**Kick-off: remote controlled golf trolley**

A chain of golf shops wants its own powered trolley for members who walk the course but can no longer push or carry a bag. It should sell in the middle of the price range. The chain will take about 3,000 a year and repair them in its own workshops with ordinary hand tools.

The trolley carries one golf bag of up to 20 kg and 230 to 280 mm diameter. The golfer either walks behind it and sets its speed at the handle, or drives, steers and reverses it from a pocket remote. If the radio link fails it must stop by itself, and there must be a stop control on the trolley.

Targets:

- 12 V supply, 360 W of rated drive power in all.
- At least 6 km/h on the level. It climbs 12 degrees with a full bag, and stands where it is left on that slope.
- One charge lasts a round of 18 holes, about 8 km on grass. It recharges overnight from a UK socket.
- With a flat battery it can still be pushed home.
- No more than 19 kg with its battery.
- No more than 700 mm wide. With the battery out it folds, without tools, to within 1,100 x 700 x 550 mm for a car boot, and stays folded when lifted.
- Hand height between 850 and 1,100 mm.
- People lean on the handle while they wait. With a bag aboard it takes 250 N straight down there, without damage and without going over.

It works in rain, mud and wet grass, gets hosed down, and must not be stopped by thorns. The radio uses a licence-free band.

Processes and suppliers are open. Please come back with a layout, the sums behind it and an honest list of what still needs testing.

**Design reasoning**

**What the slope and the round ask for**

I size the drive at the mass limit: 19 kg of trolley and 20 kg of bag weigh 383 N. On 12 degrees that pulls back with 80 N, and soft grass adds about 30 N (coefficient 0.08, assumed). With wheels of 122 mm radius, two driven wheels need 110 x 0.122 / 2 = 6.7 N m each.

Over 8 km of level grass, 30 N is 67 Wh at the wheels. If half is lost on the way, the battery gives about 135 Wh.

**Steering with nothing that steers**

One motor with a differential would need a steered front wheel and an actuator for it. Two 180 W motors, one for each rear wheel, make up the 360 W and steer by running at different speeds.

The front wheel could be a castor, but then nothing but the motors would hold the line across a slope. I fix it in its fork and make it of hard, smooth polypropylene, so that it slides sideways in a turn. It carries about 130 N. At a friction of 0.4, turning on the spot takes 130 x 0.4 x 0.609 = 32 N m, or about 8 N m at each drive wheel. The drives give 7.5 N m rated and 14 N m at the 30 A limit. Slots in the fork set the wheel straight.

**Gearing: speed against standing still**

A planetary drive would need two stages. A two-start worm on a 43-tooth bronze wheel gives 21.5:1 in one, and lets the 68 mm motor lie fore and aft. At 3,330 rpm the wheel turns at 155 rpm, which is 7.1 km/h.

The worm's lead angle is 9.9 degrees, so it does not lock. A single-start worm on the same wheel would halve the speed. On a 22-tooth wheel of the same module it would keep the speed, but 14 N m on a pitch radius of 16.5 mm is 850 N of thrust, and the motor's bearings take 500 N. With 43 teeth the thrust is 14 / 0.0327 = 430 N. I keep the two-start worm and accept that it can be driven backwards.

**Three bearings on one axle**

Each bronze wheel is pressed on a steel sleeve between two 6804 bearings. A 12 mm half axle slides through the sleeve, is pinned to it, and runs in a 6001 bearing beside the road wheel. Three bearings in fixed seats would fight each other. The cross tubes and axle plates therefore have 6.6 mm holes for the M5 screws of gearbox and outer mount, which settle on the axle and are tightened last.

If all the weight and the 250 N rest on two wheels, each carries 306 N. The wheel overhangs its bearing by 84 mm, which bends the axle to about 150 MPa. C45 steel yields at about 340 MPa. Its life in rotating bending, over bumps and with the sharp corner at the bearing's collar, must still be worked out.

A sprung catch in the hub drops into a groove of the axle. In the inner groove a cross pin drives the wheel. In the outer one, 10.5 mm further out, the wheel runs free for pushing home. With the catch pressed it slides off. The tyres are solid, so thorns don't matter.

**A frame that folds on one latch**

Standing, the trolley is about 1,150 mm long and 1,010 mm high. Folding the handle alone would leave the strut heads 682 mm up, above the boot limit. So the spine breaks in the middle. Chassis, lower spine, upper spine and struts form a four-bar linkage: with the upper cradle turned to the middle, one latch is pressed, the knee folds through 157 degrees, and the rest follows. A catch on the handle tube then clicks under the bag shelf.

The knee's halves close face to face, with the hinge bolt on the bag's side. Leaning on the handle presses the faces together and does not pull on the latch.

**Leaning on the handle**

The bar is 421 mm behind the axle. 250 N there make 105 N m, and an empty trolley of 16.8 kg would need its weight 640 mm ahead of the axle to resist, beyond the front wheel. So a small wheel on a sliding arm catches it after 15 degrees.

By then the bar is 400 mm behind that wheel's contact, which makes 100 N m. A 20 kg bag, with its weight some 460 mm ahead of the contact, gives 90 N m, and the trolley gives the rest.

At rest the tail wheel can never carry more than everything together: 611 N. That bends its 16 x 2 mm arm to 611 x 138 / 418 = 200 MPa. It also loads the rear cross tube with 1,350 N in the middle. At the tray bolt's hole this gives up to 330 MPa if the tube's ends were free to turn. Welded aluminium of this section would yield. Both tubes are S355, which yields at 355 MPa. When the tail wheel lands, the bar has dropped some 140 mm, and that blow comes on top.

The upper spine, 22 x 2 mm, sees 250 x 0.379 = 95 N m at the struts' bolt once the trolley has tipped, about 165 MPa, and is S355 too. Side tubes and struts stay under 170 MPa and are S235.

**Holding the bag**

The bag stands on the lower cradle's ribbed shelf, right above the front wheel, so most of its load goes straight into the fork. The upper cradle is clamped on the spine and keeps the bag 57 mm from its axis, clear of the handle tube.

A 280 mm bag needs about 515 mm of strap and buckle, and a 230 mm bag about 400 mm. Straps of one fixed length, 420 mm with the buckle, would be 95 mm short for the widest bag. So each strap turns back round a bar in its half of the buckle, with about 95 mm to spare: 48 mm let out on each side makes 516 mm.

**Power, radio and stopping**

A 12.8 V, 16 Ah lithium iron phosphate pack holds 205 Wh and weighs 2.1 kg. The 4 A charger fills it in a little over four hours. The controller hangs under a finned aluminium lid, with its MOSFETs against the metal through gap pads.

The handle holds the 433 MHz receiver, the speed knob and the stop button. The button makes the controller brake to rest, and two seconds later a timer cuts the relay coils and gate drivers whatever the processor does. If the signal stops, the controller's software stops the motors. If that software hangs, a separate watchdog makes the timer's cut at once, as in two seconds the trolley would run on for 4 m.

A thin loom runs inside the spine and loops round the hinge bolt, so folding bends it gently. Power leads plug into the controller's bay through sealing boots.

**Making 3,000 a year**

The frame's tubes are bent or sawn and its plates laser cut; most are welded, and all are powder coated: no press tools at this volume. Cradles, wheels, shells and tube caps are injection moulded, with draft and even walls. Gear housings, 6,000 a year, are die cast in aluminium with 0.5 mm of stock where seats and faces are machined. Worms are turned and case hardened.

**Building and mending it**

Chassis, lower frame and handle are welded first. Each gear is built on its sleeve, with the bearings pressed on by their inner rings. The outer rings then slide into housing and cover, so no press force passes through the balls. Drives, stabiliser, tray and controller go on the chassis, then the lower frame, upper frame and struts, and last the wheels and battery. The frame's pivots are M6 bolts with locknuts. M5 bolts with locknuts hold the knuckles, the handle tube and the fold catch, where rivets would have to be drilled out; they are only nipped up, as most of them sit on round tube. The latch turns on a spring pin that a punch drives out. Pressing a gear takes more than hand tools, so spare gears come ready pressed on their sleeves, with their bearings. A gearbox lifts out once its motor is unplugged and its wheel, the pin through its sleeve, its axle with the mount, and two screws from below are out; the one under the battery needs the tray off first.

**Check against the brief**

- Bag 20 kg: met at rest, with 2.4 MPa at the shelf's root where polypropylene yields at about 30; jolts are to be tested. 230 to 280 mm: met, with straps that adjust from 400 to 516 mm.
- 12 V, 360 W: met, with two 180 W motors.
- 6 km/h: met, 7.1 km/h.
- Control: the speed knob and a 44 x 88 mm handset with keys for stop and four directions are drawn; steering is to be tested.
- 12 degree climb: torque met, 6.7 N m against 7.5. Grip of the smooth tyres on wet grass to be tested.
- Standing on that slope: missed. The relays short the motors, which only slows the creep, so the trolley is parked across a steep slope. Each worm's shaft needs a brake at its rear end, clear of the side tubes, for well over 80 x 0.122 / 2 / 21.5 = 0.23 N m: a spring applies it, and current that the stop timer also cuts releases it. How it is mounted and sealed on the gear housing's closed nose, and fed from the controller, must be worked out. Whether the locked tyres then hold on wet grass, facing downhill, is to be tested.
- 8 km: about 135 of 205 Wh, and 2 x 6 x 8 / 6 = 16 Wh more if each brake takes 6 W (assumed) to hold off at 6 km/h; to be tested on a hilly course.
- Overnight charge: met, in a little over four hours.
- Pushing home: met with both wheels running free, at about 30 N on the level and 110 N up 12 degrees.
- Mass: met, 16.8 kg. The 2.2 kg left must cover both the brakes and the tail wheel's stronger support.
- Width: met, 580 mm, and 601 mm with the wheels set to run free.
- Folded size: met as drawn, about 970 x 580 x 465 mm with the stabiliser pushed in. Its longer arm may add 130 mm at most. The catch's hold while it is carried is to be tested.
- Hand height: met, 962 mm at the bar.
- 250 N on the handle: missed with a light bag, and to be tested with a full one. At rest the rear cross tube has only 7 percent in hand on the harshest assumption, which the landing may well use up, and the 2 mm web of the tail wheel's fork may bend beside its weld. A 10 kg bag gives only 45 of the 100 N m, so with a light bag the trolley may go over its tail wheel. The arm must reach further back until the lightest bag holds it, with an arm, fork and rear cross tube made strong enough for the landing, and its wheel must still clear the ground at the foot of a 12 degree slope; their sizes must be worked out, and the folded length may grow. An empty trolley goes over under this load, so a label on the handle's housing warns against leaning on it without a bag.
- Rain, hosing and radio approval: to be tested. Licence-free band: met, 433 MHz.
- Thorns: met, no tyre holds air.
- Stopping by button and on lost signal: to be tested on the level. On a slope missed until the brakes are in, as the trolley creeps on with its motors shorted.
- Repair with hand tools: met, with a bolted spine and with spare gears that come ready pressed on their sleeves. Spare gear housings and front wheels must come with their bearings fitted too, and spare axle mounts with bearing and half axle, as that bearing is pressed on both.
- Price: not costed; parts and assembly must be priced before release.

Two more trade-offs are mine. The sliding front wheel may scuff soft turf, and with no encoders the motors are matched only by their back voltage. Both stay open until tried on a course: scuffing would call for a castor, wandering for encoders.

The model that follows has neither the brakes nor the tail wheel's longer arm and stronger support. Please don't release it before both are in.

design.py (build123d, millimetres) builds the pieces and their assembly, and ends with product, the parts list, where each made piece names the folder of its shop programs. Its other words: bodies: what moves as one, the first standing still; joins: how the copies of a body hold; joints: a tree, each at 0 in the pose drawn; stops: copies that meet at the end of a range; loops: pins that close a linkage; couples: gears, screws, belts and cables; rolls: how it runs on the floor; springs: their two ends; cables: drawn only; order: each copy with the way it comes from, and how far; show: about six seconds of the product at work; along: threaded on before the wire is fixed; beside: lies by the product; bends: pressed aside as the other moves; limbs: a latch, tab or flap that bends as part of its piece; carries: the load of its use; yearly: how many are made in a year; spec: the ratings, loads, sizes and flows of such a product; drives: what moves each axis; tools: tool points with their payload. Part 1 of 4:

FILE: design.py
"""Remote controlled golf trolley: a folding tube frame on two worm-geared drive wheels and one front wheel."""
from functools import cache
from math import acos, asin, atan2, cos, degrees, hypot, pi, radians, sin, sqrt, tan

from build123d import *


# Wheels
REAR_D, REAR_W, REAR_RIM, WHEEL_X = 244, 80, 214, 250
FRONT_D, FRONT_W, FRONT_SHOULDER, WHEELBASE = 130, 70, 13, 609
FRONT_WALL, FRONT_RIBS, FRONT_SCREW_R, SCREW_FLOOR = 3, 8, 40, 3
AXLE_Z = REAR_D / 2
HUB_END, SLOT_DEPTH, HUB_OVERRUN, SPOKE_FACE = -42, 8.6, 0.6, 16  # along the wheel's axis
HUB_BORE, SPOKES = 12.1, 5
CAP_D, CAP_H, CAP_ROOM, CAP_SCREW_R = 80, 6.8, 4.5, 33
CATCH_T, CATCH_W, CATCH_TRAVEL, CATCH_SEAT, CATCH_SPRING = 4, 18, 2, -29, 15
CATCH_PEG, CATCH_PEG_X, CATCH_OVERRUN = 4, 24, 0.4
CATCH_COIL, LATCH_COIL = (4, 0.5), (6, 0.8)  # the springs' outside and wire
STRETCH, RIM_RIBS = 0.03, 30  # tyres and grips are made this much under what they grip
RIM_WALL, RIDGE_H, RIDGE_ROOT, RIDGE_TIP = 3.2, 1.8, 2, 1.2
TAIL_D, TAIL_W = 76, 24  # stabiliser wheel

# Chassis
SIDE_D, SIDE_WALL, SIDE_X, NOSE_X, FRAME_Z, BEND_R = 19, 1.2, 160, 30, 150, 50
NOSE_Y, NECK_Y, HIP_Y, HEEL_Y = -375, -322, -100, 50
FOOT_Y, FOOT_Z = 105, 238
CROSS, CROSS_WALL, CROSS_Z, CROSS_YS = 16, 2, 116.5, (-80, 66)
CROSS_TOP, CROSS_BOTTOM = CROSS_Z + CROSS / 2, CROSS_Z - CROSS / 2
PLATE_T, MOUNT_PITCH, MOUNT_FLANGE = 3, 52, 4
PIVOT_HOLE, PIVOT_END, END_BOSS, END_SKIRT = 6.2, 10, 14, 18
M5_HOLE, BOLT_HOLE, WASHER_T = 5.5, 5.3, 1.6  # the spine's M5 bolts fit more closely than the other screws
FLOAT_HOLE = 6.6  # gearboxes and axle mounts settle on their axle before their M5 screws are tightened
WELD_GAP = 0.3  # of a hole over the tube that is welded into it
BOX_CORNER = 1.5  # outer corner radius of square tube, in walls

# Stabiliser
SOCKET, SOCKET_WALL, SOCKET_YS, SOCKET_HOLE, ARM_HOLE = 19, 1.2, (-102, 105), 7, 6
SOCKET_Z = CROSS_BOTTOM - SOCKET / 2
ARM, ARM_WALL, ARM_L, ARM_STOW, PLUNGER_Y, PLUNGER_PULL = 16, 2, 195, 90, 92, 5
TAIL_Y, TAIL_Z, TAIL_GAP, TAIL_T = 243, 102, 26, 2  # its wheel lands when the trolley pitches 15 degrees
BUSH_D, BUSH_WALL, NOSE_BUSH = 10, 1.9, 2 * (NOSE_X - END_BOSS) - 0.4

# Worm drive
DRIVE_X = 62
MODULE, STARTS, TEETH, WORM_PD, WORM_L, GEAR_W = 1.5, 2, 43, 17.5, 34, 11
RATIO = TEETH / STARTS
LEAD_ANGLE = degrees(asin(STARTS * MODULE / WORM_PD))
LEAD = pi * WORM_PD * tan(radians(LEAD_ANGLE))
GEAR_PD = MODULE * TEETH / cos(radians(LEAD_ANGLE))
CENTRES, BACKLASH = 41.5, 0.2
GEAR_OD, THROAT_D, THROAT_R, HOB_PD = 70.6, 68.2, 12, 19.5  # the hob is a little larger than the worm, which eases the ends of the teeth
WORM_HUB_D, WORM_HUB_END, WORM_PIN_Z, WORM_PIN_D, SHAFT_D = 13, -30, -24, 3, 8
MOTOR_D, MOTOR_L, MOTOR_FACE, REGISTER_D, REGISTER_L, TIE_R = 68, 104, -88, 62, 3, 25
TAIL_BEARING, TAIL_SEAT, NOSE_END = 22, 45, 76  # the worm's tail bearing, its shoulder, and the housing's end
COVER_FACE, GASKET_T, GASKET_HOLE, COVER_T, SPIGOT_D, SPIGOT_L = 17, 0.5, 4.5, 3, 74, 3
COVER_R, COVER_ANGLES, DRUM_D, EAR_D = 44.5, (30, 150, 210, 270, 330), 81, 11
BEARING_D, BEARING_IN, BEARING_OUT, SEAL_D, SEAL_OUT, BOSS_OUT = 32, 13, 20, 28, 24, 26
GEAR_FLOOR, STOCK = -9.5, 0.5  # floor of the worm wheel's room; machining stock on the die castings
SLEEVE_D, SLEEVE_SEAT, SLEEVE_COLLAR, SLEEVE_ENDS, SLEEVE_PIN = 20, 23, 27, (-25, 38), 32
PRESS, BEARING_FIT, HOUSING_FIT = 0.05, 0.01, 0.01  # interference of press fits, k5 journals and the worm bearing's bore in aluminium
CAP_PRESS = {16: 0.18, 19: 0.19}  # interference of moulded caps, by their tube's size
LEAD_IN, END_FLOAT = 0.5, 0.2
AXLE_D, AXLE_SLIP, AXLE_COLLAR, AXLE_XS, PIN_D = 12, 11.95, 14, (40, 289), 4
GROOVE_D, GROOVE_W, FREEWHEEL = 9, 5.4, 10.5
GROOVE_X = WHEEL_X + SPOKE_FACE + CAP_ROOM - GROOVE_W / 2
DRIVE_PIN_X = WHEEL_X + HUB_END + SLOT_DEPTH - HUB_OVERRUN - PIN_D / 2  # pushed home, the wheel carries its catch well past the groove's edge
MOUNT_X = SIDE_X + PLATE_T / 2
AXLE_STOP, AXLE_SEAT = DRIVE_X + SLEEVE_ENDS[1], (MOUNT_X, MOUNT_X + 10)

# Spine, struts and handle; heights along the spine are counted from the struts' head bolt
SPINE_D, SPINE_WALL, SPINE_ANGLE, SPINE_CORNER_Y, SPINE_L = 22, 2, 52, -310, 675
KNEE, KNUCKLE_L, KNUCKLE_R, KNUCKLE_FLOOR, KNUCKLE_BOLT = -320, 65, 14.7, 3, 52
KNEE_PIVOT, KNEE_EAR_R, INNER_EARS, OUTER_EARS = -40, 12, (6.3, 10.7), (11, 14.9)
LIP_Y, LIP_T, HOOK, LATCH_PIVOT, LATCH_SPRING_Z, LATCH_BACK = 26, 4.4, 4, (23, 16), 36, 25
LATCH_RAMP, LATCH_HEEL, LATCH_PIN_D, FOLD = 14, (4, 7), 4, 157
UPPER_TOP, BRACKET_BOLT, BRACKET_BOSS, COLLAR_TOP = 68, 50, 15.8, 14
STRUT_D, STRUT_WALL, STRUT_FOOT_X, STRUT_HEAD_X, STRUT_KINK = 16, 1.2, 130, 30, 48
HANDLE_D, HANDLE_WALL, HANDLE_KINK, HANDLE_ANGLE, HANDLE_L, HANDLE_R = 30, 1.5, 130, 15, 295, 90
SLEEVE_FOAM_D, SLEEVE_FOAM_WALL, SLEEVE_FOAM_L = 36, 7.5, 84
BAR_D, BAR_WALL, BAR_L, GRIP_L, HANDLE_OVER = 22, 1.2, 330, 121, 19
LOOM_D, LOOM_HOLE, LOOM_Z, LOOM_KNEE = 5, 10, -590, 24
DRAIN_D, DRAIN_Y = 4, -420
CLIP_Y, CLIP_YS, CLIP_WALL, CLIP_DROP = -238, (-30, 37.5), 2.2, 10  # the fold catch's bolt, and its saddle from there
CLIP_ARM, CLIP_ROOT, CLIP_TOP, BARB, BARB_ANGLES = (11, 2.6), -4, 44, 2.6, (15, 27)  # the barbs' hook and lead-in
DRAFT = 0.6

# Cradles and straps
CRADLE_Z, CRADLE_H, CRADLE_R, CRADLE_FRONT, CRADLE_ARC, CRADLE_SWING = -67, 46, 140, 57, 68, 24
STOP_PIN_D, CLAMP_Y, CLAMP_HALF, CRADLE_RIB = 5, 21, 4.5, (19, 9)  # the rib reaches that far at the middle and near the tips
CRADLE_WALL, CRADLE_END = 4.2, 11  # each arm ends in a flange
STRAP_W, STRAP_T = 25, 1.2
SEAT_TILT, SEAT_R, SEAT_DEPTH, SEAT_HALF, SHELF_L = 45, 160, 13, 134, 82
SHELF_HALF, SHELF_T, SHELF_RIBS, SHELF_RIB_X, SHELF_LIP, SHELF_BLEND = 44, 4.3, (26, 11), 14, 3, 4  # the ribs are that deep at root and tip
SEAT_SCREW_X, SEAT_SCREW_YS = 25, (14, 52)
SEAT_SCREWS = [(side * SEAT_SCREW_X, y) for side in (-1, 1) for y in SEAT_SCREW_YS]
CORD_EYE, CORD_D = (122, 47), 5
FORK_T, FORK_GAP, FORK_WEB, FORK_EYE, FORK_ROOT = 3, 84, (-36, 66), (-110, 32), 35
TRACKING, SPACER_D, SPACER_WALL = 1.5, 12, 1.9

# Battery tray, with the controller's bay behind it; heights from its rim
TRAY_Z, TRAY_WALL, TRAY_HALF, TRAY_POST = 222, 2.5, 49, 40
WELL_YS, WELL_DEPTH, WELL_RIB, WELL_DRAFT = (-199, -14), 23, 5.5, 0.7
BAY_XS, BAY_YS, BAY_DEPTH = (-49, 70), (-16.5, 74.5), 40
LID_SCREWS = [(BAY_XS[0] - 2.5, -6), (BAY_XS[1] + 2.5, -6), (BAY_XS[0] + 10, BAY_YS[1] + 2.5), (BAY_XS[1] - 10, BAY_YS[1] + 2.5)]
BATTERY_LEAD, MOTOR_LEAD = 8.5, 7
LID_FOAM, LID_GAP = 1.5, 1  # the lid's gasket, free and squeezed
LID_T, LID_BOSS, LID_PILOT, LAMP_HOLE, FIN_H, FIN_PITCH, FINS = 3, 10, (2.3, 9), 3.1, 6, 10, 9
BOARD_T, BOARD_POST = 1.6, 8
CONTROLLER, CONTROLLER_AT, STATUS_LAMP = (110, 83), (sum(BAY_XS) / 2, sum(BAY_YS) / 2), (15, 36)
BRIDGE_Y, SUPPLY_Y, CONTROLLER_HOLES = -12.5, 27.5, (100, 46)  # on the controller: the middle of its two motor stages, and of its supply
MOSFET, MOSFET_XS, MOSFET_Y, GAP_PAD = (7, 9.1, 0.7), (22, 38), 14, (8, 11, 1)  # DirectFET L8, from the middle of the stages
# Sockets under the controller: width, height and length, the hole for the plug's boot in the bay's wall, and the plug's lead
XT90, XT60, XH4 = (21, 10.4, 27, 24, BATTERY_LEAD), (15.6, 8.2, 18, 20, MOTOR_LEAD), (12.4, 6.2, 11.5, 16, LOOM_D)
SUPPLY_PINS, MOTOR_PINS = (3.8, 10.9, 24.65), (2.7, 7.2, 16.4)  # the power sockets' holes, their pitch and how far in from the edge
PORTS = [(XT90, -1, SUPPLY_Y), (XT60, -1, BRIDGE_Y), (XT60, 1, BRIDGE_Y), (XH4, 1, SUPPLY_Y)]
BATTERY, BATTERY_Y, PLUG_AT, BATTERY_STRAP_Y = (80, 178, 92), -106.5, (-26, -6), -41
BATTERY_EDGE, BATTERY_WAY, HOOK_TAPE = 6, 30, (60, STRAP_W, 0.6)

# Handle housing and handset
SHELL_PLAN, SHELL_WALL, UPPER_H, LOWER_H = [(23, -135), (48, -80), (48, 34)], 2.5, 26, 48
SHELL_LAP, SHELL_DRAIN, SHELL_DRAINS = (1.2, 3), 3, [(-8, -128), (8, -128)]
LABEL, LABEL_Y = (36, 24, 0.3), -94
SHELL_SCREWS = [(x * side, y) for x, y in ((24, -90), (30, 21)) for side in (-1, 1)]
KNOB_Y, KNOB_Z, PANEL_BODY, PANEL_HOLE = -56, -18, 16, 10.1
DOCK_Y, BOSS_SPLIT, SHELL_PILOT = -24, 10, 2.7
RECEIVER, RECEIVER_Y, RECEIVER_HOLES = (52, 64), -44, (44, 56)
RECEIVER_SOCKETS = {"loom": (0, -25), "knob": (21, 14), "switch": (-21, 14), "aerial": (-22, -17)}
HANDSET, HANDSET_WALL, HANDSET_BASE_H, HANDSET_TOP_H, HANDSET_SCREW_Y = (44, 88), 2, 10, 9.8, 35
KEY_PITCH, KEY_Y, KEY_D = 12, 6, 8
KEYS = [(x * KEY_PITCH, KEY_Y + y * KEY_PITCH) for x, y in ((0, 0), (0, 1), (0, -1), (-1, 0), (1, 0))]
HANDSET_BOARD = (38, 80)

# Frames that the pieces are placed in. In SPINE, z runs up the spine and the bag lies on the -y side.
SPINE = Pos(0, SPINE_CORNER_Y, FRAME_Z) * Rot(SPINE_ANGLE - 90, 0, 0) * Pos(0, 0, SPINE_L)
HINGE = SPINE * Pos(0, 0, KNEE)
CRADLE = SPINE * Pos(0, 0, CRADLE_Z) * Rot(0, 0, -CRADLE_SWING)
HANDLE = SPINE * Pos(0, 0, HANDLE_KINK) * Rot(90 - HANDLE_ANGLE, 0, 0) * Pos(0, HANDLE_L, 0)
CLIP = HANDLE * Pos(0, CLIP_Y)
DOCK = HANDLE * Pos(0, DOCK_Y, UPPER_H + HANDSET_BASE_H)
SEAT = Pos(0, -WHEELBASE, FRONT_D / 2) * Rot(SEAT_TILT, 0, 0) * Pos(0, -FORK_EYE[0], FORK_EYE[1] + SEAT_DEPTH)
FORK = SEAT * Pos(0, 0, -SEAT_DEPTH) * Rot(0, 180, 0)
TRAY = Pos(-DRIVE_X, 0, TRAY_Z)
PACK = TRAY * Pos(0, BATTERY_Y, TRAY_WALL + WELL_RIB - WELL_DEPTH)
STRUT_L = hypot(SPINE.position.Y - FOOT_Y, SPINE.position.Z - FOOT_Z)
STRUT = Pos(0, FOOT_Y, FOOT_Z) * Rot(-degrees(atan2(SPINE.position.Y - FOOT_Y, SPINE.position.Z - FOOT_Z)), 0, 0)
HEEL_ANGLE = degrees(atan2(FOOT_Z - FRAME_Z, FOOT_Y - HEEL_Y))
SIDES = (1, -1)


def across(x, y=0, z=0, side=1):
    """A frame whose z points out to that side of the trolley, and whose y points up."""
    return Location(Plane((side * x, y, z), x_dir=(0, side, 0), z_dir=(side, 0, 0)))


def spot(frame, x=0, y=0, z=0):
    return tuple((frame * Pos(x, y, z)).position)


def way(frame, x=0, y=0, z=0):
    return tuple((Vector(spot(frame, x, y, z)) - frame.position).normalized())


def slope(height, draft=DRAFT):
    return abs(height) * tan(radians(draft))


def rounded(w, h, r, at=(0, 0)):
    with BuildSketch() as sketch, Locations(at):
        RectangleRounded(w, h, r) if r else Rectangle(w, h)
    return sketch.sketch


def outline(corners):
    """A polygon; a third number rounds that corner."""
    with BuildSketch() as sketch:
        Polygon(*[corner[:2] for corner in corners], align=None)
        for x, y, *radius in corners:
            if radius:
                fillet(sketch.vertices().sort_by_distance((x, y, 0))[0], radius[0])
    face = sketch.face()
    return Sketch([face if face.normal_at().Z > 0 else -face])


def tangent(point, centre, radius, hand):
    """Where a line from the point touches the circle."""
    dx, dy = point[0] - centre[0], point[1] - centre[1]
    angle = atan2(dy, dx) + hand * acos(radius / hypot(dx, dy))
    return centre[0] + radius * cos(angle), centre[1] + radius * sin(angle)


def lug(corners, centre, radius):
    """An outline that runs anticlockwise through the corners and closes round an eye."""
    with BuildSketch() as sketch:
        first, last = tangent(corners[0], centre, radius, -1), tangent(corners[-1], centre, radius, 1)
        Polygon(first, *corners, last, centre, align=None)
        with Locations(centre):
            Circle(radius)
    return sketch.sketch


def tapered(sketch, z0, z1, draft=1):
    """The sketch at z0, drawn in by the draft on its way to z1."""
    solid = Solid.extrude_taper(sketch.face(), (0, 0, abs(z1 - z0)), draft)
    return (solid if z1 > z0 else solid.mirror(Plane.XY)).translate((0, 0, z0))


def peg(d, z0, z1, draft=0):
    """A round boss or hole of diameter d at z0; a negative draft widens it toward z1."""
    base = Plane((0, 0, z0), z_dir=(0, 0, z1 - z0))
    if not draft:
        return Solid.make_cylinder(d / 2, abs(z1 - z0), base)
    return Solid.make_cone(d / 2, d / 2 - abs(z1 - z0) * tan(radians(draft)), abs(z1 - z0), base)


def bore(d, start, end):
    run = Vector(end) - Vector(start)
    return Solid.make_cylinder(d / 2, run.length, Plane(start, z_dir=run))


def brick(x0, x1, y0, y1, z0, z1):
    return Solid.make_box(x1 - x0, y1 - y0, z1 - z0, Plane((x0, y0, z0)))


def turned(profile):
    """A body of revolution about z from corners (radius, z)."""
    with BuildPart() as body:
        revolve(Plane.XZ * outline(profile), Axis.Z)
    return body.solid()


def stock_tube(d, wall, length):
    with BuildPart() as tube:
        with BuildSketch():
            Circle(d / 2)
            Circle(d / 2 - wall, mode=Mode.SUBTRACT)
        extrude(amount=length)
    return tube.part


def square_tube(size, wall, z0, z1):
    with BuildPart() as tube:
        with BuildSketch(Plane.XY.offset(z0)):
            RectangleRounded(size, size, BOX_CORNER * wall)
            RectangleRounded(size - 2 * wall, size - 2 * wall, (BOX_CORNER - 1) * wall, mode=Mode.SUBTRACT)
        extrude(amount=z1 - z0)
    return tube.part


def bent_tube(corners, d, wall, radius):
    with BuildPart() as tube:
        with BuildLine() as centre:
            FilletPolyline(*corners, radius=radius)
        with BuildSketch(Plane(corners[0], z_dir=Vector(corners[1]) - Vector(corners[0]))):
            Circle(d / 2)
            Circle(d / 2 - wall, mode=Mode.SUBTRACT)
        sweep(path=centre.wire())
    return tube.part


def tube_socket(d, z0, z1):
    """The room for a tube, from its floor at z0 to its mouth at z1: drafted, with four straight ribs that grip."""
    with BuildPart() as room:
        add(peg(d + 0.2, z0, z1, -DRAFT))
        for angle in (45, 135):
            add(brick(-d, d, -1, 1, min(z0, z1) - 1, max(z0, z1) + 1).rotate(Axis.Z, angle), mode=Mode.SUBTRACT)
        add(peg(d - PRESS, z0, z1))
    return room.solid()


def channel(gap, t, web, leg):
    """Sheet bent to a U, with an inner radius of one thickness: the web on z = 0, the legs (y, z) upward."""
    with BuildPart() as bent:
        with BuildSketch(Plane.XZ.offset(-web[1])):
            add(outline([(-gap / 2 - t, 0, 2 * t), (gap / 2 + t, 0, 2 * t), (gap / 2 + t, 5 * t), (-gap / 2 - t, 5 * t)]))
            add(outline([(-gap / 2, t, t), (gap / 2, t, t), (gap / 2, 5 * t), (-gap / 2, 5 * t)]), mode=Mode.SUBTRACT)
            split(bisect_by=Plane.XZ.offset(-2 * t), keep=Keep.TOP)
        extrude(amount=web[1] - web[0])
        for x in (gap / 2, -gap / 2 - t):
            extrude(Plane.YZ.offset(x) * leg, amount=t, dir=(1, 0, 0))
    return bent.part


def strap_end(start, heading, runs):
    """Where a strap ends and which way it points, after runs of (straight, turn in degrees, centre radius)."""
    x, z = start
    for straight, turn, radius in runs:
        x, z = x + straight * cos(radians(heading)), z + straight * sin(radians(heading))
        chord = 2 * radius * sin(radians(abs(turn) / 2))
        x, z = x + chord * cos(radians(heading + turn / 2)), z + chord * sin(radians(heading + turn / 2))
        heading += turn
    return (x, z), heading


def webbing(start, heading, runs):
    """A strap that lies in the xz plane, with its width along y."""
    with BuildPart() as strap:
        with BuildLine(Plane.XZ) as centre:
            for k, (straight, turn, radius) in enumerate(runs):
                before = runs[:k]
                points = [strap_end(start, heading, before + [run])[0] for run in ((0, 0, 0), (straight, 0, 0), (straight, turn / 2, radius), runs[k])]
                Line(*points[:2])
                if turn:
                    ThreePointArc(*points[1:])
        with BuildSketch(Plane((start[0], 0, start[1]), x_dir=(0, 1, 0), z_dir=(cos(radians(heading)), 0, sin(radians(heading))))):
            Rectangle(STRAP_W, STRAP_T)
        sweep(path=centre.wire())
    return strap.part


# ---------------------------------------------------------------- chassis

def side_tube_path(side):
    tip = (FOOT_Y + PIVOT_END * cos(radians(HEEL_ANGLE)), FOOT_Z + PIVOT_END * sin(radians(HEEL_ANGLE)))
    return [(side * NOSE_X, NOSE_Y - PIVOT_END, FRAME_Z), (side * NOSE_X, NECK_Y, FRAME_Z), (side * SIDE_X, HIP_Y, FRAME_Z),
            (side * SIDE_X, HEEL_Y, FRAME_Z), (side * SIDE_X, *tip)]


def make_right_side_tube():
    with BuildPart() as tube:
        add(bent_tube(side_tube_path(1), SIDE_D, SIDE_WALL, BEND_R))
        for x, y, z in ((NOSE_X, NOSE_Y, FRAME_Z), (SIDE_X, FOOT_Y, FOOT_Z)):
            add(bore(PIVOT_HOLE, (x - SIDE_D, y, z), (x + SIDE_D, y, z)), mode=Mode.SUBTRACT)
    return tube.part


def make_left_side_tube():
    return mirror(make_right_side_tube(), Plane.YZ)


CROSS_HALF = MOUNT_X + 2
CROSS_HOLES = [(FLOAT_HOLE, side * DRIVE_X) for side in SIDES] + [(M5_HOLE, side * TRAY_POST - DRIVE_X) for side in SIDES]


def make_cross_tube():
    with BuildPart() as tube:
        add(square_tube(CROSS, CROSS_WALL, -CROSS_HALF, CROSS_HALF))
        for d, z in CROSS_HOLES:
            add(bore(d, (0, -CROSS, z), (0, CROSS, z)), mode=Mode.SUBTRACT)
    return tube.part


def axle_plate_outline():
    """Its top edge is welded under the side tube."""
    top, low = FRAME_Z - SIDE_D / 2 - AXLE_Z, CROSS_Z - AXLE_Z - 14
    front, rear = CROSS_YS[0] - 14, CROSS_YS[1] + 14
    with BuildSketch() as plate:
        add(outline([(front, low, 5), (-45, low, 30), (0, low - 13, 30), (45, low, 30), (rear, low, 5), (rear, low + 28, 5), (44, low + 28, 10), (22, top), (front + 8, top), (front, top - 8, 5)]))
        Circle(11, mode=Mode.SUBTRACT)
        with GridLocations(MOUNT_PITCH, 0, 2, 1):
            Circle(FLOAT_HOLE / 2, mode=Mode.SUBTRACT)
        with Locations([(y, CROSS_Z - AXLE_Z) for y in CROSS_YS]):
            Rectangle(CROSS + WELD_GAP, CROSS + WELD_GAP, mode=Mode.SUBTRACT)
    return plate.sketch


def make_axle_plate():
    with BuildPart() as plate:
        extrude(axle_plate_outline(), amount=PLATE_T)
    return plate.part


MOUNT_SEAT, FRONT_SEAT, SEAT_STOCK = (28 - PRESS, 8), (22 - PRESS, 7), 0.25  # bored for a 6001 and a 608


def axle_mount_moulding():
    """Shuts a 6001 bearing in against the axle plate; its nose shields the axle up to the wheel."""
    seat, depth = MOUNT_SEAT[0] / 2 - SEAT_STOCK, MOUNT_SEAT[1]
    with BuildPart() as mount:
        add(tapered(outline([(-34, -6, 5), (0, -19.5, 16), (34, -6, 5), (34, 6, 5), (0, 19.5, 16), (-34, 6, 5)]), 0, MOUNT_FLANGE, 2))
        add(turned([(0, 0), (17.5, 0), (17.2, 12, 3), (10.5, 12.6, 1), (9.5, 43, 1), (0, 43)]))
        add(turned([(0, 0), (14.5, 0), (seat, 1), (seat - slope(depth), depth), (12, depth), (11.8, 9), (7.4, 9.5), (6.6, 43), (0, 43)]), mode=Mode.SUBTRACT)
        with GridLocations(MOUNT_PITCH, 0, 2, 1):
            add(peg(M5_HOLE, 0, MOUNT_FLANGE), mode=Mode.SUBTRACT)
    return mount.part


def make_axle_mount():
    with BuildPart() as mount:
        add(axle_mount_moulding())
        add(peg(MOUNT_SEAT[0], 0, MOUNT_SEAT[1]), mode=Mode.SUBTRACT)
    return mount.part


def end_socket(d):
    """Straight where it grips the tube round the bolt, and opening toward its mouth."""
    r = (d - CAP_PRESS[d]) / 2
    return turned([(0, PIVOT_END), (r, PIVOT_END), (r, -6), (r + 0.3, -END_SKIRT), (0, -END_SKIRT)]).rotate(Axis.Y, 90)


def pivot_end(d):
    """Caps a tube that ends along +x, and gives the pivot bolt along z two flat seats."""
    outer = d / 2 + 3
    with BuildPart() as cap:
        add(turned([(0, -END_SKIRT), (outer, -END_SKIRT, 1), (outer, PIVOT_END + 3, 6), (0, PIVOT_END + 3)]).rotate(Axis.Y, 90))
        for side in SIDES:
            add(peg(16, 0, side * END_BOSS, 2))
        add(end_socket(d), mode=Mode.SUBTRACT)
        add(peg(PIVOT_HOLE, -END_BOSS, END_BOSS), mode=Mode.SUBTRACT)
    return cap.part


def make_tube_end():
    return pivot_end(SIDE_D)


def make_strut_end():
    return pivot_end(STRUT_D)


# ---------------------------------------------------------------- stabiliser

def make_stabiliser_socket():
    with BuildPart() as socket:
        add(square_tube(SOCKET, SOCKET_WALL, *SOCKET_YS))
        add(bore(SOCKET_HOLE, (0, 0, PLUNGER_Y), (SOCKET, 0, PLUNGER_Y)), mode=Mode.SUBTRACT)
    return socket.part


ARM_HOLES = (PLUNGER_Y, PLUNGER_Y + ARM_STOW)


def make_stabiliser_arm():
    with BuildPart() as arm:
        add(square_tube(ARM, ARM_WALL, 0, ARM_L))
        for z in ARM_HOLES:
            add(bore(ARM_HOLE, (0, 0, z), (ARM, 0, z)), mode=Mode.SUBTRACT)
    return arm.part


TAIL_WEB, TAIL_EYE = (-13, 13), (TAIL_Z - SOCKET_Z, TAIL_Y - ARM_L)


def tail_leg():
    with BuildSketch() as leg:
        add(lug([(TAIL_WEB[0], 14), (TAIL_WEB[0], 2 * TAIL_T), (TAIL_WEB[1], 2 * TAIL_T), (TAIL_WEB[1], 14)], TAIL_EYE, 10))
        with Locations(TAIL_EYE):
            Circle(3.2, mode=Mode.SUBTRACT)
    return leg.sketch


def make_stabiliser_fork():
    return channel(TAIL_GAP, TAIL_T, TAIL_WEB, tail_leg())


def make_stabiliser_wheel():
    half, r, hub = TAIL_W / 2, TAIL_D / 2, BUSH_D / 2 + 0.12
    side = [(hub + slope(half), half), (hub + 3, half), (hub + 3.3, 1.4, 1), (r - 3.6, 1.4, 1), (r - 3.4, half), (r - 0.5, half, 1.5)]
    return turned([(hub, 0)] + [(x, -z, *e) for x, z, *e in side] + [(r, 0)] + side[::-1])


def make_stabiliser_bush():
    return stock_tube(BUSH_D, BUSH_WALL, TAIL_GAP)


# ---------------------------------------------------------------- worm drive
# In the housing x runs to the rear, y up, and z along the axle.

def along_worm(shape):
    return shape.rotate(Axis.Y, 90).translate((0, CENTRES, 0))


def cover_screws():
    return [(COVER_R * cos(radians(a)), COVER_R * sin(radians(a))) for a in COVER_ANGLES]


FOOT_Y_LOCAL = CROSS_TOP - AXLE_Z


def worm_tunnel():
    """The room of the motor bell, the worm and its tail bearing as cast, with lands that keep the tie screws' and the front foot's holes blind."""
    mouth = MOTOR_FACE - STOCK
    with BuildPart() as room:
        add(turned([(0, mouth), (30.5, mouth), (30, -71, 6), (13, -39, 6), (11.7, TAIL_SEAT - 8), (10.7, TAIL_SEAT - 7), (10.55, TAIL_SEAT),
                    (9.6, TAIL_SEAT), (9.1, NOSE_END - 4, 3), (0, NOSE_END - 4)]))
        for side in SIDES:
            land = rounded(16, 9.6, 4.7, (side * (TIE_R + 3.2), 0))
            add(tapered(land, MOTOR_FACE + 2.5, -42, -1), mode=Mode.SUBTRACT)
            with Locations((side * TIE_R, 0)):
                add(peg(4, MOTOR_FACE, MOTOR_FACE + 19.5, 1.2))
        add(tapered(rounded(9.6, 16, 4.7, (0, -32.5)), MOTOR_FACE + 2.5, -42, -1), mode=Mode.SUBTRACT)
    return along_worm(room.solid())


def gear_room():
    """The room of the worm wheel, its bearing and its seal as cast."""
    face = COVER_FACE + STOCK
    return turned([(0, -BOSS_OUT), (11, -BOSS_OUT), (11.1, STOCK - SEAL_OUT), (13.3, STOCK - SEAL_OUT), (13.5, STOCK - BEARING_OUT), (15.2, STOCK - BEARING_OUT),
                   (15.6, GEAR_FLOOR), (36, GEAR_FLOOR, 1), (SPIGOT_D / 2 - STOCK, face), (0, face)])


@cache
def gear_housing_casting():
    mouth, face = MOTOR_FACE - STOCK, COVER_FACE + STOCK
    with BuildPart() as housing:
        add(turned([(0, -BOSS_OUT), (19.4, -BOSS_OUT, 2), (20, -13, 2), (DRUM_D / 2, -13, 4), (DRUM_D / 2 + 0.5, 0), (DRUM_D / 2, face), (0, face)]))
        add(along_worm(turned([(0, mouth), (MOTOR_D / 2, mouth), (MOTOR_D / 2, -70, 9), (16.5, -37, 8), (15.5, TAIL_SEAT), (13.4, TAIL_SEAT + 5), (13, NOSE_END, 5), (0, NOSE_END)])))
        with Locations(cover_screws()):
            add(peg(EAR_D + 0.8, 0, face, 1.3))
            add(peg(EAR_D + 0.8, 0, -1.5, 10))
        # Two feet stand on the cross tubes; a web ties the tall one to the drum.
        for x, top in zip(CROSS_YS, (10, 21)):
            add(bore(10.4, (x, FOOT_Y_LOCAL - STOCK, 0), (x, top, 0)))
        add(bore(7.5, (CROSS_YS[1], 20, 0), (CROSS_YS[1], CENTRES, 0)))
        for side in SIDES:
            add(tapered(outline([(36, 8), (CROSS_YS[1], 8), (CROSS_YS[1], 32), (24, 32)]), 0, side * 1.6, 5))
        add(gear_room(), mode=Mode.SUBTRACT)
        add(worm_tunnel(), mode=Mode.SUBTRACT)
        with Locations(cover_screws()):
            add(peg(3, face, COVER_FACE - 9, 1.5), mode=Mode.SUBTRACT)
        add([foot_core(x) for x in CROSS_YS], mode=Mode.SUBTRACT)
    return housing.part


def foot_core(x):
    return peg(3.8, FOOT_Y_LOCAL - STOCK, FOOT_Y_LOCAL + FOOT_THREAD + 1, 1.5).rotate(Axis.X, -90).translate((x, 0, 0))


COVER_THREAD, TIE_THREAD, FOOT_THREAD, TAP_RUN = 11, 18, 9, 2
PITCHES = {4: 0.7, 5: 0.8}
BEARING_BORE = BEARING_D  # H7: the outer rings of the 6804 bearings stand still under their load, and slide in
TAIL_BORE = TAIL_BEARING - HOUSING_FIT
HOUSING_SEATS = [(SPIGOT_D, COVER_FACE, COVER_FACE - SPIGOT_L), (BEARING_BORE, GEAR_FLOOR, -BEARING_OUT), (SEAL_D, -BEARING_OUT, -SEAL_OUT)]


def bored(d, mouth, floor):
    """A bore with a lead-in chamfer."""
    inward = LEAD_IN if floor > mouth else -LEAD_IN
    return turned([(0, mouth), (d / 2 + LEAD_IN, mouth), (d / 2, mouth + inward), (d / 2, floor), (0, floor)])


def tapped(d, start, heading, depth):
    """A blind thread, and the rest of its drilled hole."""
    start, heading = Vector(start), Vector(heading)
    return bore(d, start, start + heading * depth) + bore(d - PITCHES[d], start, start + heading * (depth + TAP_RUN))


def make_gear_housing():
    with BuildPart() as housing:
        add(gear_housing_casting())
        add(peg(2 * COVER_R + EAR_D + 3, COVER_FACE, COVER_FACE + STOCK), mode=Mode.SUBTRACT)
        for d, mouth, floor in HOUSING_SEATS:
            add(bored(d, mouth, floor), mode=Mode.SUBTRACT)
        with Locations(cover_screws()):
            add(tapped(4, (0, 0, COVER_FACE), (0, 0, -1), COVER_THREAD), mode=Mode.SUBTRACT)
        for cut in (peg(MOTOR_D + 2, MOTOR_FACE - 1, MOTOR_FACE), bored(REGISTER_D, MOTOR_FACE, MOTOR_FACE + REGISTER_L), peg(TAIL_BORE, 0, TAIL_SEAT)):
            add(along_worm(cut), mode=Mode.SUBTRACT)
        for side in SIDES:
            add(tapped(5, (MOTOR_FACE, CENTRES, side * TIE_R), (1, 0, 0), TIE_THREAD), mode=Mode.SUBTRACT)
        for x in CROSS_YS:
            add(bore(12, (x, FOOT_Y_LOCAL - 1, 0), (x, FOOT_Y_LOCAL, 0)), mode=Mode.SUBTRACT)
            add(tapped(5, (x, FOOT_Y_LOCAL, 0), (0, 1, 0), FOOT_THREAD), mode=Mode.SUBTRACT)
    return housing.part


def flange_outline(grow=0):
    with BuildSketch() as flange:
        Circle(DRUM_D / 2 + grow)
        with Locations(cover_screws()):
            Circle(EAR_D / 2 + grow)
        fillet(flange.vertices().filter_by(lambda v: abs(hypot(v.X, v.Y) - DRUM_D / 2 - grow) < 0.01 and abs(v.Y) > 1), 2)
    return flange.sketch


COVER_SEAT = COVER_FACE + GASKET_T


@cache
def gear_cover_casting():
    top, inner = COVER_SEAT + COVER_T, BEARING_IN - 0.5
    with BuildPart() as cover:
        add(tapered(flange_outline(), COVER_SEAT, top, 3))
        add(tapered(rounded(9, 4, 1, (0, DRUM_D / 2 - 1.7)), COVER_SEAT, top, 1.5))  # pad for the gate
        add(turned([(0, inner), (19.4, inner), (19.8, COVER_SEAT, 1), (33.6, COVER_SEAT, 1), (34, COVER_SEAT - SPIGOT_L), (SPIGOT_D / 2 + 0.3, COVER_SEAT - SPIGOT_L),
                    (SPIGOT_D / 2 + 0.5, COVER_SEAT), (SPIGOT_D / 2 + 0.5, top), (19.8, top, 1.5), (19.4, BOSS_OUT, 2), (0, BOSS_OUT)]))
        add(turned([(0, inner), (15.6, inner), (15.2, BEARING_OUT - STOCK), (13.5, BEARING_OUT - STOCK), (13.3, SEAL_OUT - STOCK), (11.1, SEAL_OUT - STOCK),
                    (11, BOSS_OUT), (0, BOSS_OUT)]), mode=Mode.SUBTRACT)
        with Locations(cover_screws()):
            add(peg(4.7, COVER_SEAT, top, 2), mode=Mode.SUBTRACT)
    return cover.part


SPIGOT_FIT = SPIGOT_D - 0.05


def make_gear_cover():
    r, tip = SPIGOT_FIT / 2, COVER_SEAT - SPIGOT_L
    with BuildPart() as cover:
        add(gear_cover_casting())
        add(turned([(r - 2 * LEAD_IN, tip - LEAD_IN), (r + 2, tip - LEAD_IN), (r + 2, COVER_SEAT), (r, COVER_SEAT), (r, tip + LEAD_IN)]), mode=Mode.SUBTRACT)
        add(bored(BEARING_BORE, BEARING_IN - 0.5, BEARING_OUT), mode=Mode.SUBTRACT)
        add(bored(SEAL_D, BEARING_OUT, SEAL_OUT), mode=Mode.SUBTRACT)
    return cover.part


def make_gasket():
    with BuildPart() as gasket:
        with BuildSketch():
            add(flange_outline())
            Circle(SPIGOT_D / 2, mode=Mode.SUBTRACT)
            with Locations(cover_screws()):
                Circle(GASKET_HOLE / 2, mode=Mode.SUBTRACT)
        extrude(amount=GASKET_T)
    return gasket.part


WORM_OD, WORM_ROOT = WORM_PD + 2 * MODULE, WORM_PD - 2.5 * MODULE
WORM_GAP = LEAD / STARTS / 2 + 0.1 - 2.5 * MODULE * tan(radians(20))  # width of the groove at its root


def make_worm():
    """Two starts, right hand, 40 degrees between the flanks."""
    rise = WORM_OD / 2 + 0.2 - WORM_ROOT / 2
    mouth = WORM_GAP / 2 + rise * tan(radians(20))
    with BuildPart() as groove:
        with BuildLine() as turn:
            Helix(LEAD, LEAD, WORM_PD / 2)
        with BuildSketch(Plane.XZ):
            Polygon((WORM_ROOT / 2, -WORM_GAP / 2), (WORM_ROOT / 2 + rise, -mouth), (WORM_ROOT / 2 + rise, mouth), (WORM_ROOT / 2, WORM_GAP / 2), align=None)
        sweep(path=turn.wire(), is_frenet=True)
    with BuildPart() as worm:
        end = WORM_L / 2
        add(turned([(0, WORM_HUB_END), (WORM_HUB_D / 2, WORM_HUB_END), (WORM_HUB_D / 2, -end), (WORM_OD / 2, -end), (WORM_OD / 2, end), (0, end)]).rotate(Axis.Z, 45))
        for k in range(-6, 5):
            add(groove.solid().translate((0, 0, k * LEAD / STARTS)), mode=Mode.SUBTRACT, clean=False)
        add(peg(SHAFT_D, WORM_HUB_END, end), mode=Mode.SUBTRACT, clean=False)
        add(bore(WORM_PIN_D, (0, -WORM_HUB_D, WORM_PIN_Z), (0, WORM_HUB_D, WORM_PIN_Z)), mode=Mode.SUBTRACT, clean=False)
    return worm.part


GEAR_ROOT, HOB_R, HOB_CENTRES = GEAR_PD - 2.5 * MODULE, HOB_PD / 2 + 1.25 * MODULE, (GEAR_PD + HOB_PD) / 2


def gap_floor(z):
    return HOB_CENTRES - sqrt(HOB_R ** 2 - z ** 2)


def gap_flank(radius, z, hand):
    """How far the hob's thread reaches along that circle of the wheel, as the two roll together."""
    swept = []
    for k in range(-40, 41):
        angle = acos(gap_floor(z) / radius) * k / 40
        depth = HOB_CENTRES - radius * cos(angle)
        half = LEAD / STARTS / 4 + BACKLASH / 2 - (hypot(depth, z) - HOB_PD / 2) * tan(radians(20))
        lead = HOB_PD / 2 * atan2(z, depth) * tan(radians(LEAD_ANGLE))
        swept.append(angle - (radius * sin(angle) - hand * half - lead) / (GEAR_PD / 2))
    angle = max(swept) if hand > 0 else min(swept)
    return -radius * cos(angle), -radius * sin(angle)


def tooth_gap():
    with BuildPart() as gap:
        for k in range(-3, 4):
            z = k * (GEAR_W / 2 + 0.2) / 3
            radii = (gap_floor(z), (gap_floor(z) + GEAR_OD / 2) / 2, GEAR_OD / 2 + 0.3)
            near, far = [[gap_flank(radius, z, hand) for radius in radii[::hand]] for hand in SIDES]
            with BuildSketch(Plane.XY.offset(z)):
                with BuildLine():
                    ThreePointArc(*near)
                    Line(near[-1], far[0])
                    ThreePointArc(*far)
                    Line(far[-1], near[0])
                make_face()
        loft()
    return gap.solid()


def make_worm_wheel():
    """Throated, so that its teeth wrap the worm and bear along a line: 250 MPa at the rated torque. A tooth stands on +x in the middle plane."""
    r, z, gap = SLEEVE_SEAT / 2, GEAR_W / 2, tooth_gap()
    with BuildPart() as wheel:
        with BuildSketch(Plane.XZ):
            add(outline([(r + LEAD_IN, -z), (GEAR_OD / 2, -z), (GEAR_OD / 2, z), (r + LEAD_IN, z), (r, z - LEAD_IN), (r, LEAD_IN - z)]))
            with Locations((THROAT_D / 2 + THROAT_R, 0)):
                Circle(THROAT_R, mode=Mode.SUBTRACT)
        revolve(axis=Axis.Z)
        with PolarLocations(0, TEETH):
            add(gap, mode=Mode.SUBTRACT, clean=False)
    return wheel.part


def make_output_sleeve():
    """Carries the worm wheel on a knurled seat between two 6804 bearings; the half axle slides through it."""
    shoulder = BEARING_IN - END_FLOAT
    (low, high), r, seat, collar = SLEEVE_ENDS, (SLEEVE_D + BEARING_FIT) / 2, (SLEEVE_SEAT + PRESS) / 2, SLEEVE_COLLAR / 2
    with BuildPart() as sleeve:
        add(turned([(AXLE_D / 2, low), (r - 0.5, low), (r, low + 0.5), (r, -BEARING_IN), (seat, -BEARING_IN), (seat, -GEAR_W / 2 - 2), (collar, -GEAR_W / 2 - 2),
                    (collar, -GEAR_W / 2), (seat, -GEAR_W / 2), (seat, shoulder - 0.5), (seat - 0.5, shoulder), (r, shoulder), (r, high - 0.5), (r - 0.5, high), (AXLE_D / 2, high)]))
        add(bore(PIN_D, (0, -SLEEVE_D, SLEEVE_PIN), (0, SLEEVE_D, SLEEVE_PIN)), mode=Mode.SUBTRACT)
    return sleeve.part


AXLE_PINS = (DRIVE_X + SLEEVE_PIN, DRIVE_PIN_X)
AXLE_GROOVES = (GROOVE_X, GROOVE_X + FREEWHEEL)
AXLE_LEAD_IN = (5, 2.6)


def make_half_axle():
    """Its collar stops the bearing on one side, and the sleeve on the other with the pin holes level.
    The catch drops into the inner groove to drive, or into the outer one to freewheel."""
    (start, end), r, seat = AXLE_XS, AXLE_SLIP / 2, (AXLE_D + BEARING_FIT) / 2
    profile = [(0, start), (r - 1, start), (r, start + 1), (r, AXLE_STOP), (AXLE_COLLAR / 2, AXLE_STOP), (AXLE_COLLAR / 2, AXLE_SEAT[0]),
               (seat, AXLE_SEAT[0]), (seat, AXLE_SEAT[1]), (r, AXLE_SEAT[1])]
    for x in AXLE_GROOVES:
        profile += [(r, x - GROOVE_W / 2), (GROOVE_D / 2, x - GROOVE_W / 2), (GROOVE_D / 2, x + GROOVE_W / 2), (r, x + GROOVE_W / 2)]
    with BuildPart() as axle:
        add(turned(profile + [(r, end - AXLE_LEAD_IN[0]), (r - AXLE_LEAD_IN[1], end), (0, end)]))
        for x in AXLE_PINS:
            add(bore(PIN_D, (0, -AXLE_D, x), (0, AXLE_D, x)), mode=Mode.SUBTRACT)
    return axle.part


# ---------------------------------------------------------------- wheels

def rim(d, width, web):
    """A ridge round its middle lies in a groove of the tyre, and keeps that from walking off either way."""
    r, half = d / 2, width / 2 - 2
    side = [(r + RIDGE_H - 0.05, RIDGE_TIP / 2), (r, RIDGE_ROOT / 2), (r - slope(half), half)]
    inside = r - RIM_WALL - slope(half + web)
    return turned([(x, -z) for x, z in side[::-1]] + [(r + RIDGE_H, 0), *side, (inside + slope(half - web), half), (inside, web), (inside + slope(half + web), -half)])


def make_rear_tyre():
    """Solid rubber, stretched over the rim's ridge and ribs."""
    r, half, seat = REAR_D / 2, REAR_W / 2, REAR_RIM / 2 * (1 - STRETCH)
    with BuildPart() as tyre:
        with BuildSketch(Plane.XZ) as section:
            with BuildLine():
                Polyline((r - 2.5, half), (seat - slope(REAR_W), half), (seat, -half), (r - 2.5, -half))
                ThreePointArc((r - 2.5, -half), (r, 0), (r - 2.5, half))
            make_face()
            fillet(section.vertices().group_by(Axis.X)[-1], 12)
            with Locations((seat + RIDGE_H / 2 - 0.5, 0)):
                Trapezoid(RIDGE_ROOT + (RIDGE_ROOT - RIDGE_TIP) / 2, RIDGE_H + 1, degrees(atan2(2 * RIDGE_H, RIDGE_ROOT - RIDGE_TIP)), rotation=-90, mode=Mode.SUBTRACT)
        revolve(axis=Axis.Z)
    return tyre.part


@cache
def rear_wheel_moulding():
    """Five channel spokes round a cupped hub, whose slot takes the axle's drive pin."""
    web, inside = SPOKE_FACE - 3, REAR_RIM / 2 - 2
    window = outline([(30, 0, 13), (125, -58), (125, 58)])
    with BuildPart() as wheel:
        add(peg(2 * inside, web, SPOKE_FACE))
        with PolarLocations(0, SPOKES, 18):
            add(tapered(offset_outline(window, 3), web, -8, 1))
            add(tapered(offset_outline(window, 0.4), -9, SPOKE_FACE + 1, 1), mode=Mode.SUBTRACT)
        add(peg(2 * inside, -REAR_W, REAR_W), mode=Mode.INTERSECT)
        add(rim(REAR_RIM, REAR_W, SPOKE_FACE))
        with PolarLocations(REAR_RIM / 2 - 0.5, RIM_RIBS, 180 / RIM_RIBS):
            add([tapered(rounded(3, 2.8, 0), 0, side * (REAR_W / 2 - 6), DRAFT) for side in SIDES])
        add(turned([(0, HUB_END), (17, HUB_END, 2), (27.3, web), (0, web)]))
        with Locations([(0, side * CAP_SCREW_R) for side in SIDES]):
            add(peg(7, web, 3, 1))
            add(peg(2.3, SPOKE_FACE, 5), mode=Mode.SUBTRACT)
        with BuildPart(mode=Mode.SUBTRACT):
            add(turned([(9.5, HUB_END + 3), (14.5, HUB_END + 3), (24.7, SPOKE_FACE), (8.8, SPOKE_FACE)]))
            add(tapered(rounded(10, 60, 0), HUB_END, HUB_END + SLOT_DEPTH + 3, 2), mode=Mode.SUBTRACT)
            for w, h in ((2.9, 60), (60, 2.9)):
                add(tapered(rounded(w, h, 0), HUB_END, SPOKE_FACE, DRAFT), mode=Mode.SUBTRACT)
        add(tapered(rounded(PIN_D + 0.4, 60, 0), HUB_END, HUB_END + SLOT_DEPTH, 1), mode=Mode.SUBTRACT)
        middle = (HUB_END + SPOKE_FACE) / 2
        for end in (HUB_END, SPOKE_FACE):
            add(peg(AXLE_D - 0.4, end, middle, DRAFT), mode=Mode.SUBTRACT)
    return wheel.part


def offset_outline(sketch, amount):
    with BuildSketch() as grown:
        add(sketch)
        offset(amount=amount, kind=Kind.INTERSECTION)
    return grown.sketch


def make_rear_wheel():
    with BuildPart() as wheel:
        add(rear_wheel_moulding())
        add(peg(HUB_BORE, HUB_END, SPOKE_FACE), mode=Mode.SUBTRACT)
    return wheel.part


def cap_opening():
    return tapered(rounded(10, CATCH_W + 0.6, 0, (CAP_D / 2, 0)), 0, CAP_ROOM)


def make_hub_cap():
    """Guides the catch and seats its spring."""
    r, half = CAP_D / 2, CATCH_W / 2 + 0.25
    with BuildPart() as cap:
        add(turned([(r - 2.3, 0), (r, 0), (r - 0.2, CAP_H, 2.5), (AXLE_D / 2 + 0.4, CAP_H), (AXLE_D / 2 + 0.5, CAP_ROOM), (r - 2.5, CAP_ROOM)]))
        for side in SIDES:
            add(tapered(rounded(74, 2, 0, (0, side * (half + 1))), CAP_ROOM, 0))
            add(tapered(rounded(7, 1.8, 0, (CATCH_SEAT + 2.5, side * 3.2)), CAP_ROOM, 0))
            with Locations((0, side * CAP_SCREW_R)):
                add(peg(6.4, CAP_ROOM, 0, 1))
                add(peg(3.2, 0, CAP_H), mode=Mode.SUBTRACT)
        add(tapered(rounded(2, 2 * half + 2, 0, (CATCH_SEAT - 1, 0)), CAP_ROOM, 0))
        with Locations((CATCH_PEG_X, 0)):
            add(peg(CATCH_PEG, CAP_ROOM, 0.5, DRAFT))
        add(cap_opening(), mode=Mode.SUBTRACT)
    return cap.part


def make_wheel_catch():
    """Pressed in by the thumb, its hole comes in line with the axle."""
    lip, hole, stroke = CAP_D / 2 + CATCH_TRAVEL, AXLE_D + 0.8, CATCH_TRAVEL + 2 * CATCH_OVERRUN
    seat = CATCH_SEAT + CATCH_SPRING
    with BuildPart() as catch:
        add(tapered(outline([(seat - 4, -CATCH_W / 2, 2), (lip + 3, -CATCH_W / 2, 2), (lip + 3, CATCH_W / 2, 2), (seat - 4, CATCH_W / 2, 2)]), 0, CATCH_T, DRAFT))
        add(tapered(rounded(2.9, CATCH_W - 4, 0.8, (lip + 1.45, 0)), CATCH_T, CATCH_T + 5, DRAFT))
        add(tapered(rounded(10, 4.5, 0, (seat - 5, 0)), CATCH_T, 0, DRAFT), mode=Mode.SUBTRACT)
        with Locations(((hole - GROOVE_D) / 2, 0)):
            add(peg(hole, 0, CATCH_T), mode=Mode.SUBTRACT)
        add(tapered(rounded(CATCH_PEG + stroke, CATCH_PEG + 1, 1, (CATCH_PEG_X + CATCH_TRAVEL / 2, 0)), 0, CATCH_T, -DRAFT), mode=Mode.SUBTRACT)
    return catch.part


def make_catch_spring():
    return stock_tube(*CATCH_COIL, CATCH_SPRING)


def front_barrel(inset=0):
    """Half of the crowned tread, from the middle plane out."""
    r, half = FRONT_D / 2 - inset, FRONT_W / 2 - inset
    with BuildPart() as barrel:
        with BuildSketch(Plane.XZ) as section:
            with BuildLine():
                Polyline((r - 2.5, half), (0, half), (0, 0), (r, 0))
                ThreePointArc((r, 0), (r - 0.75, half / 2), (r - 2.5, half))
            make_face()
            fillet(section.vertices().group_by(Axis.Y)[-1].sort_by(Axis.X)[-1], FRONT_SHOULDER - inset)
        revolve(axis=Axis.Z)
    return barrel.solid()


# Two screws go in from each side: through a shallow floor in one half, into a deep one in the other.
FRONT_SCREWS = [(side * FRONT_SCREW_R * cos(pi / 4), -FRONT_SCREW_R * sin(pi / 4)) for side in SIDES]
FRONT_WELLS = [(x, side * y, floor) for x, y in FRONT_SCREWS for side, floor in ((1, SCREW_FLOOR), (-1, 11))]

@cache
def front_wheel_moulding():
    """Hard and smooth, so that it slides sideways when the drive wheels steer."""
    half, roof = FRONT_W / 2, FRONT_W / 2 - FRONT_WALL
    seat, floor = FRONT_SEAT[0] / 2 - SEAT_STOCK, FRONT_W / 2 - FRONT_SEAT[1]
    with BuildPart() as wheel:
        with PolarLocations(0, FRONT_RIBS):
            add(tapered(rounded(FRONT_D / 2, 2.2, 0, (FRONT_D / 4 + 10, 0)), roof + 1, 0, DRAFT))
        add(front_barrel(FRONT_WALL / 2), mode=Mode.INTERSECT)
        add(front_barrel() - front_barrel(FRONT_WALL))
        add(turned([(0, 0), (12.4, 0), (14, roof), (0, roof)]))
        add(turned([(0, 0), (9.6, 0), (9.9, floor), (seat - slope(half - floor), floor), (seat, half - 1), (11.5, half), (0, half)]), mode=Mode.SUBTRACT)
        for x, y, depth in FRONT_WELLS:
            with Locations((x, y)):
                add(peg(11.2, 0, roof, -DRAFT))
                add(peg(7.4, depth, half, -DRAFT), mode=Mode.SUBTRACT)
                if depth == SCREW_FLOOR:
                    add(peg(3.8, 0, depth) + peg(6.3, 0, 1.2, 3), mode=Mode.SUBTRACT)
                else:
                    add(peg(6, 0, -1, 3))
                    add(peg(SHELL_PILOT + 0.1, -1, depth, DRAFT), mode=Mode.SUBTRACT)
    return wheel.part


def make_front_wheel_half():
    with BuildPart() as wheel:
        add(front_wheel_moulding())
        add(peg(FRONT_SEAT[0], FRONT_W / 2 - FRONT_SEAT[1], FRONT_W / 2), mode=Mode.SUBTRACT)
    return wheel.part


INNER_SPACER, OUTER_SPACER = FRONT_W - 2 * FRONT_SEAT[1], (FORK_GAP - FRONT_W) / 2


def make_bearing_spacer():
    return stock_tube(SPACER_D, SPACER_WALL, INNER_SPACER)


def make_fork_spacer():
    return stock_tube(SPACER_D, SPACER_WALL, OUTER_SPACER)


def fork_leg():
    """The axle's slots lie level: sliding one end sets the trolley running straight.."""
    with BuildSketch() as leg:
        add(lug([(FORK_WEB[0], 9), (FORK_WEB[0], 2 * FORK_T), (FORK_WEB[1], 2 * FORK_T), (FORK_WEB[1], 20), (-20, 46)], FORK_EYE, 13))
        with Locations(FORK_EYE):
            SlotCenterToCenter(2 * TRACKING, 8.4, rotation=SEAT_TILT, mode=Mode.SUBTRACT)
    return leg.sketch


def make_fork():
    with BuildPart() as fork:
        add(channel(FORK_GAP, FORK_T, FORK_WEB, fork_leg()))
        with Locations(SEAT_SCREWS):
            add(peg(M5_HOLE, 0, FORK_T), mode=Mode.SUBTRACT)
    return fork.part


# ---------------------------------------------------------------- spine, hinge and struts

def loom_port(z):
    """The loom leaves the spine between the hinge's ears and loops round its bolt, clear of the faces that close."""
    return bore(LOOM_HOLE, (0, 0, z), (0, -SPINE_D, z))


def lower_spine_path():
    _, y, z = spot(FORK, 0, FORK_ROOT, FORK_T)
    return [(0, y, z), (0, y + (z - FRAME_Z) * tan(radians(SEAT_TILT)), FRAME_Z), (0, SPINE_CORNER_Y, FRAME_Z), spot(HINGE, z=-KNUCKLE_FLOOR)]


def make_lower_spine():
    with BuildPart() as tube:
        add(bent_tube(lower_spine_path(), SPINE_D, SPINE_WALL, BEND_R))
        add(bore(BUSH_D + WELD_GAP, (-SPINE_D, NOSE_Y, FRAME_Z), (SPINE_D, NOSE_Y, FRAME_Z)), mode=Mode.SUBTRACT)
        add(bore(BOLT_HOLE, spot(HINGE, -SPINE_D, 0, -KNUCKLE_BOLT), spot(HINGE, SPINE_D, 0, -KNUCKLE_BOLT)), mode=Mode.SUBTRACT)
        add(bore(LOOM_HOLE, spot(SPINE, 0, 0, LOOM_Z), spot(SPINE, 0, SPINE_D, LOOM_Z)), mode=Mode.SUBTRACT)
        add(HINGE * loom_port(-LOOM_KNEE), mode=Mode.SUBTRACT)
        add(bore(DRAIN_D, (0, DRAIN_Y, FRAME_Z), (0, DRAIN_Y, 0)), mode=Mode.SUBTRACT)
    return tube.part


def make_nose_bush():
    return stock_tube(BUSH_D, BUSH_WALL, NOSE_BUSH)


STOP_PINS = [CRADLE_Z + side * (STOP_PIN_D - CRADLE_H) / 2 for side in SIDES]
UPPER_HOLES = [(BOLT_HOLE, KNEE + KNUCKLE_BOLT), *[(STOP_PIN_D, z) for z in STOP_PINS], (PIVOT_HOLE, 0), (BOLT_HOLE, BRACKET_BOLT)]


def make_upper_spine():
    with BuildPart() as tube:
        with Locations((0, 0, KNEE + KNUCKLE_FLOOR)):
            add(stock_tube(SPINE_D, SPINE_WALL, UPPER_TOP - KNEE - KNUCKLE_FLOOR))
        for d, z in UPPER_HOLES:
            add(bore(d, (-SPINE_D, 0, z), (SPINE_D, 0, z)), mode=Mode.SUBTRACT)
        add(loom_port(KNEE + LOOM_KNEE), mode=Mode.SUBTRACT)
    return tube.part


def make_carry_sleeve():
    """Foam, to carry the folded trolley by."""
    return stock_tube(SLEEVE_FOAM_D, SLEEVE_FOAM_WALL, SLEEVE_FOAM_L)


def cheeks(profile, faces):
    """Two ears with that (y, z) outline, between the faces at z = 0, thinning both ways by the draft."""
    lean = slope(KNUCKLE_L)
    inner, outer = faces
    with BuildPart() as ears:
        extrude(Plane.YZ * profile, amount=outer, both=True)
        with BuildSketch(Plane.XZ):
            for side in SIDES:
                add(outline([(side * x, z) for x, z in ((inner, 0), (inner + lean, -KNUCKLE_L), (outer - lean, -KNUCKLE_L), (outer, 0), (outer - lean, KNUCKLE_L), (inner + lean, KNUCKLE_L))]))
        extrude(amount=KNUCKLE_L, both=True, mode=Mode.INTERSECT)
    return ears.part


def knuckle_sleeve(end):
    return turned([(8.5, 0), (KNUCKLE_R, 0), (KNUCKLE_R - slope(end), end, 1.5), (8.5, end)])


def knuckle_socket(side, cored=False):
    """Cored with draft and drilled out to the tube's size; the tube's end sits in the drill's cone."""
    mouth = SPINE_D / 2 - 0.1 * cored
    floor = mouth - cored * slope(KNUCKLE_L - KNUCKLE_FLOOR, 0.52)
    point = KNUCKLE_FLOOR - floor * tan(radians(31))
    return turned([(0, side * KNUCKLE_L), (mouth, side * KNUCKLE_L), (floor, side * KNUCKLE_FLOOR), (0, side * point)])


@cache
def lower_knuckle_moulding():
    """The halves close face to face; the latch hooks under the lip at the rear, which stands on three gussets."""
    reach = LIP_Y - HOOK - 0.7
    with BuildPart() as knuckle:
        add(knuckle_sleeve(-KNUCKLE_L))
        add(cheeks(lug([(-7, -60), (-7, 0), (KNEE_PIVOT + KNEE_EAR_R + 0.1, 0)], (KNEE_PIVOT, 0), KNEE_EAR_R), INNER_EARS))
        add(tapered(outline([(-9, 10), (9, 10), (9, LIP_Y, 2), (-9, LIP_Y, 2)]), 0, -LIP_T))
        with BuildPart():
            with Locations([(x, 0) for x in (-6.8, 0, 6.8)]):
                add(tapered(rounded(3.6, reach - 11.5, 0, (0, (reach + 11.5) / 2)), 0, -34, DRAFT))
            extrude(Plane.YZ * outline([(11, 0), (11, -34), (reach, -7), (reach, 0)]), amount=10, both=True, mode=Mode.INTERSECT)
        add(knuckle_socket(-1, cored=True), mode=Mode.SUBTRACT)
    return knuckle.part


LOWER_KNUCKLE_HOLES = [(PIVOT_HOLE, KNEE_PIVOT, 0), (BOLT_HOLE, 0, -KNUCKLE_BOLT)]
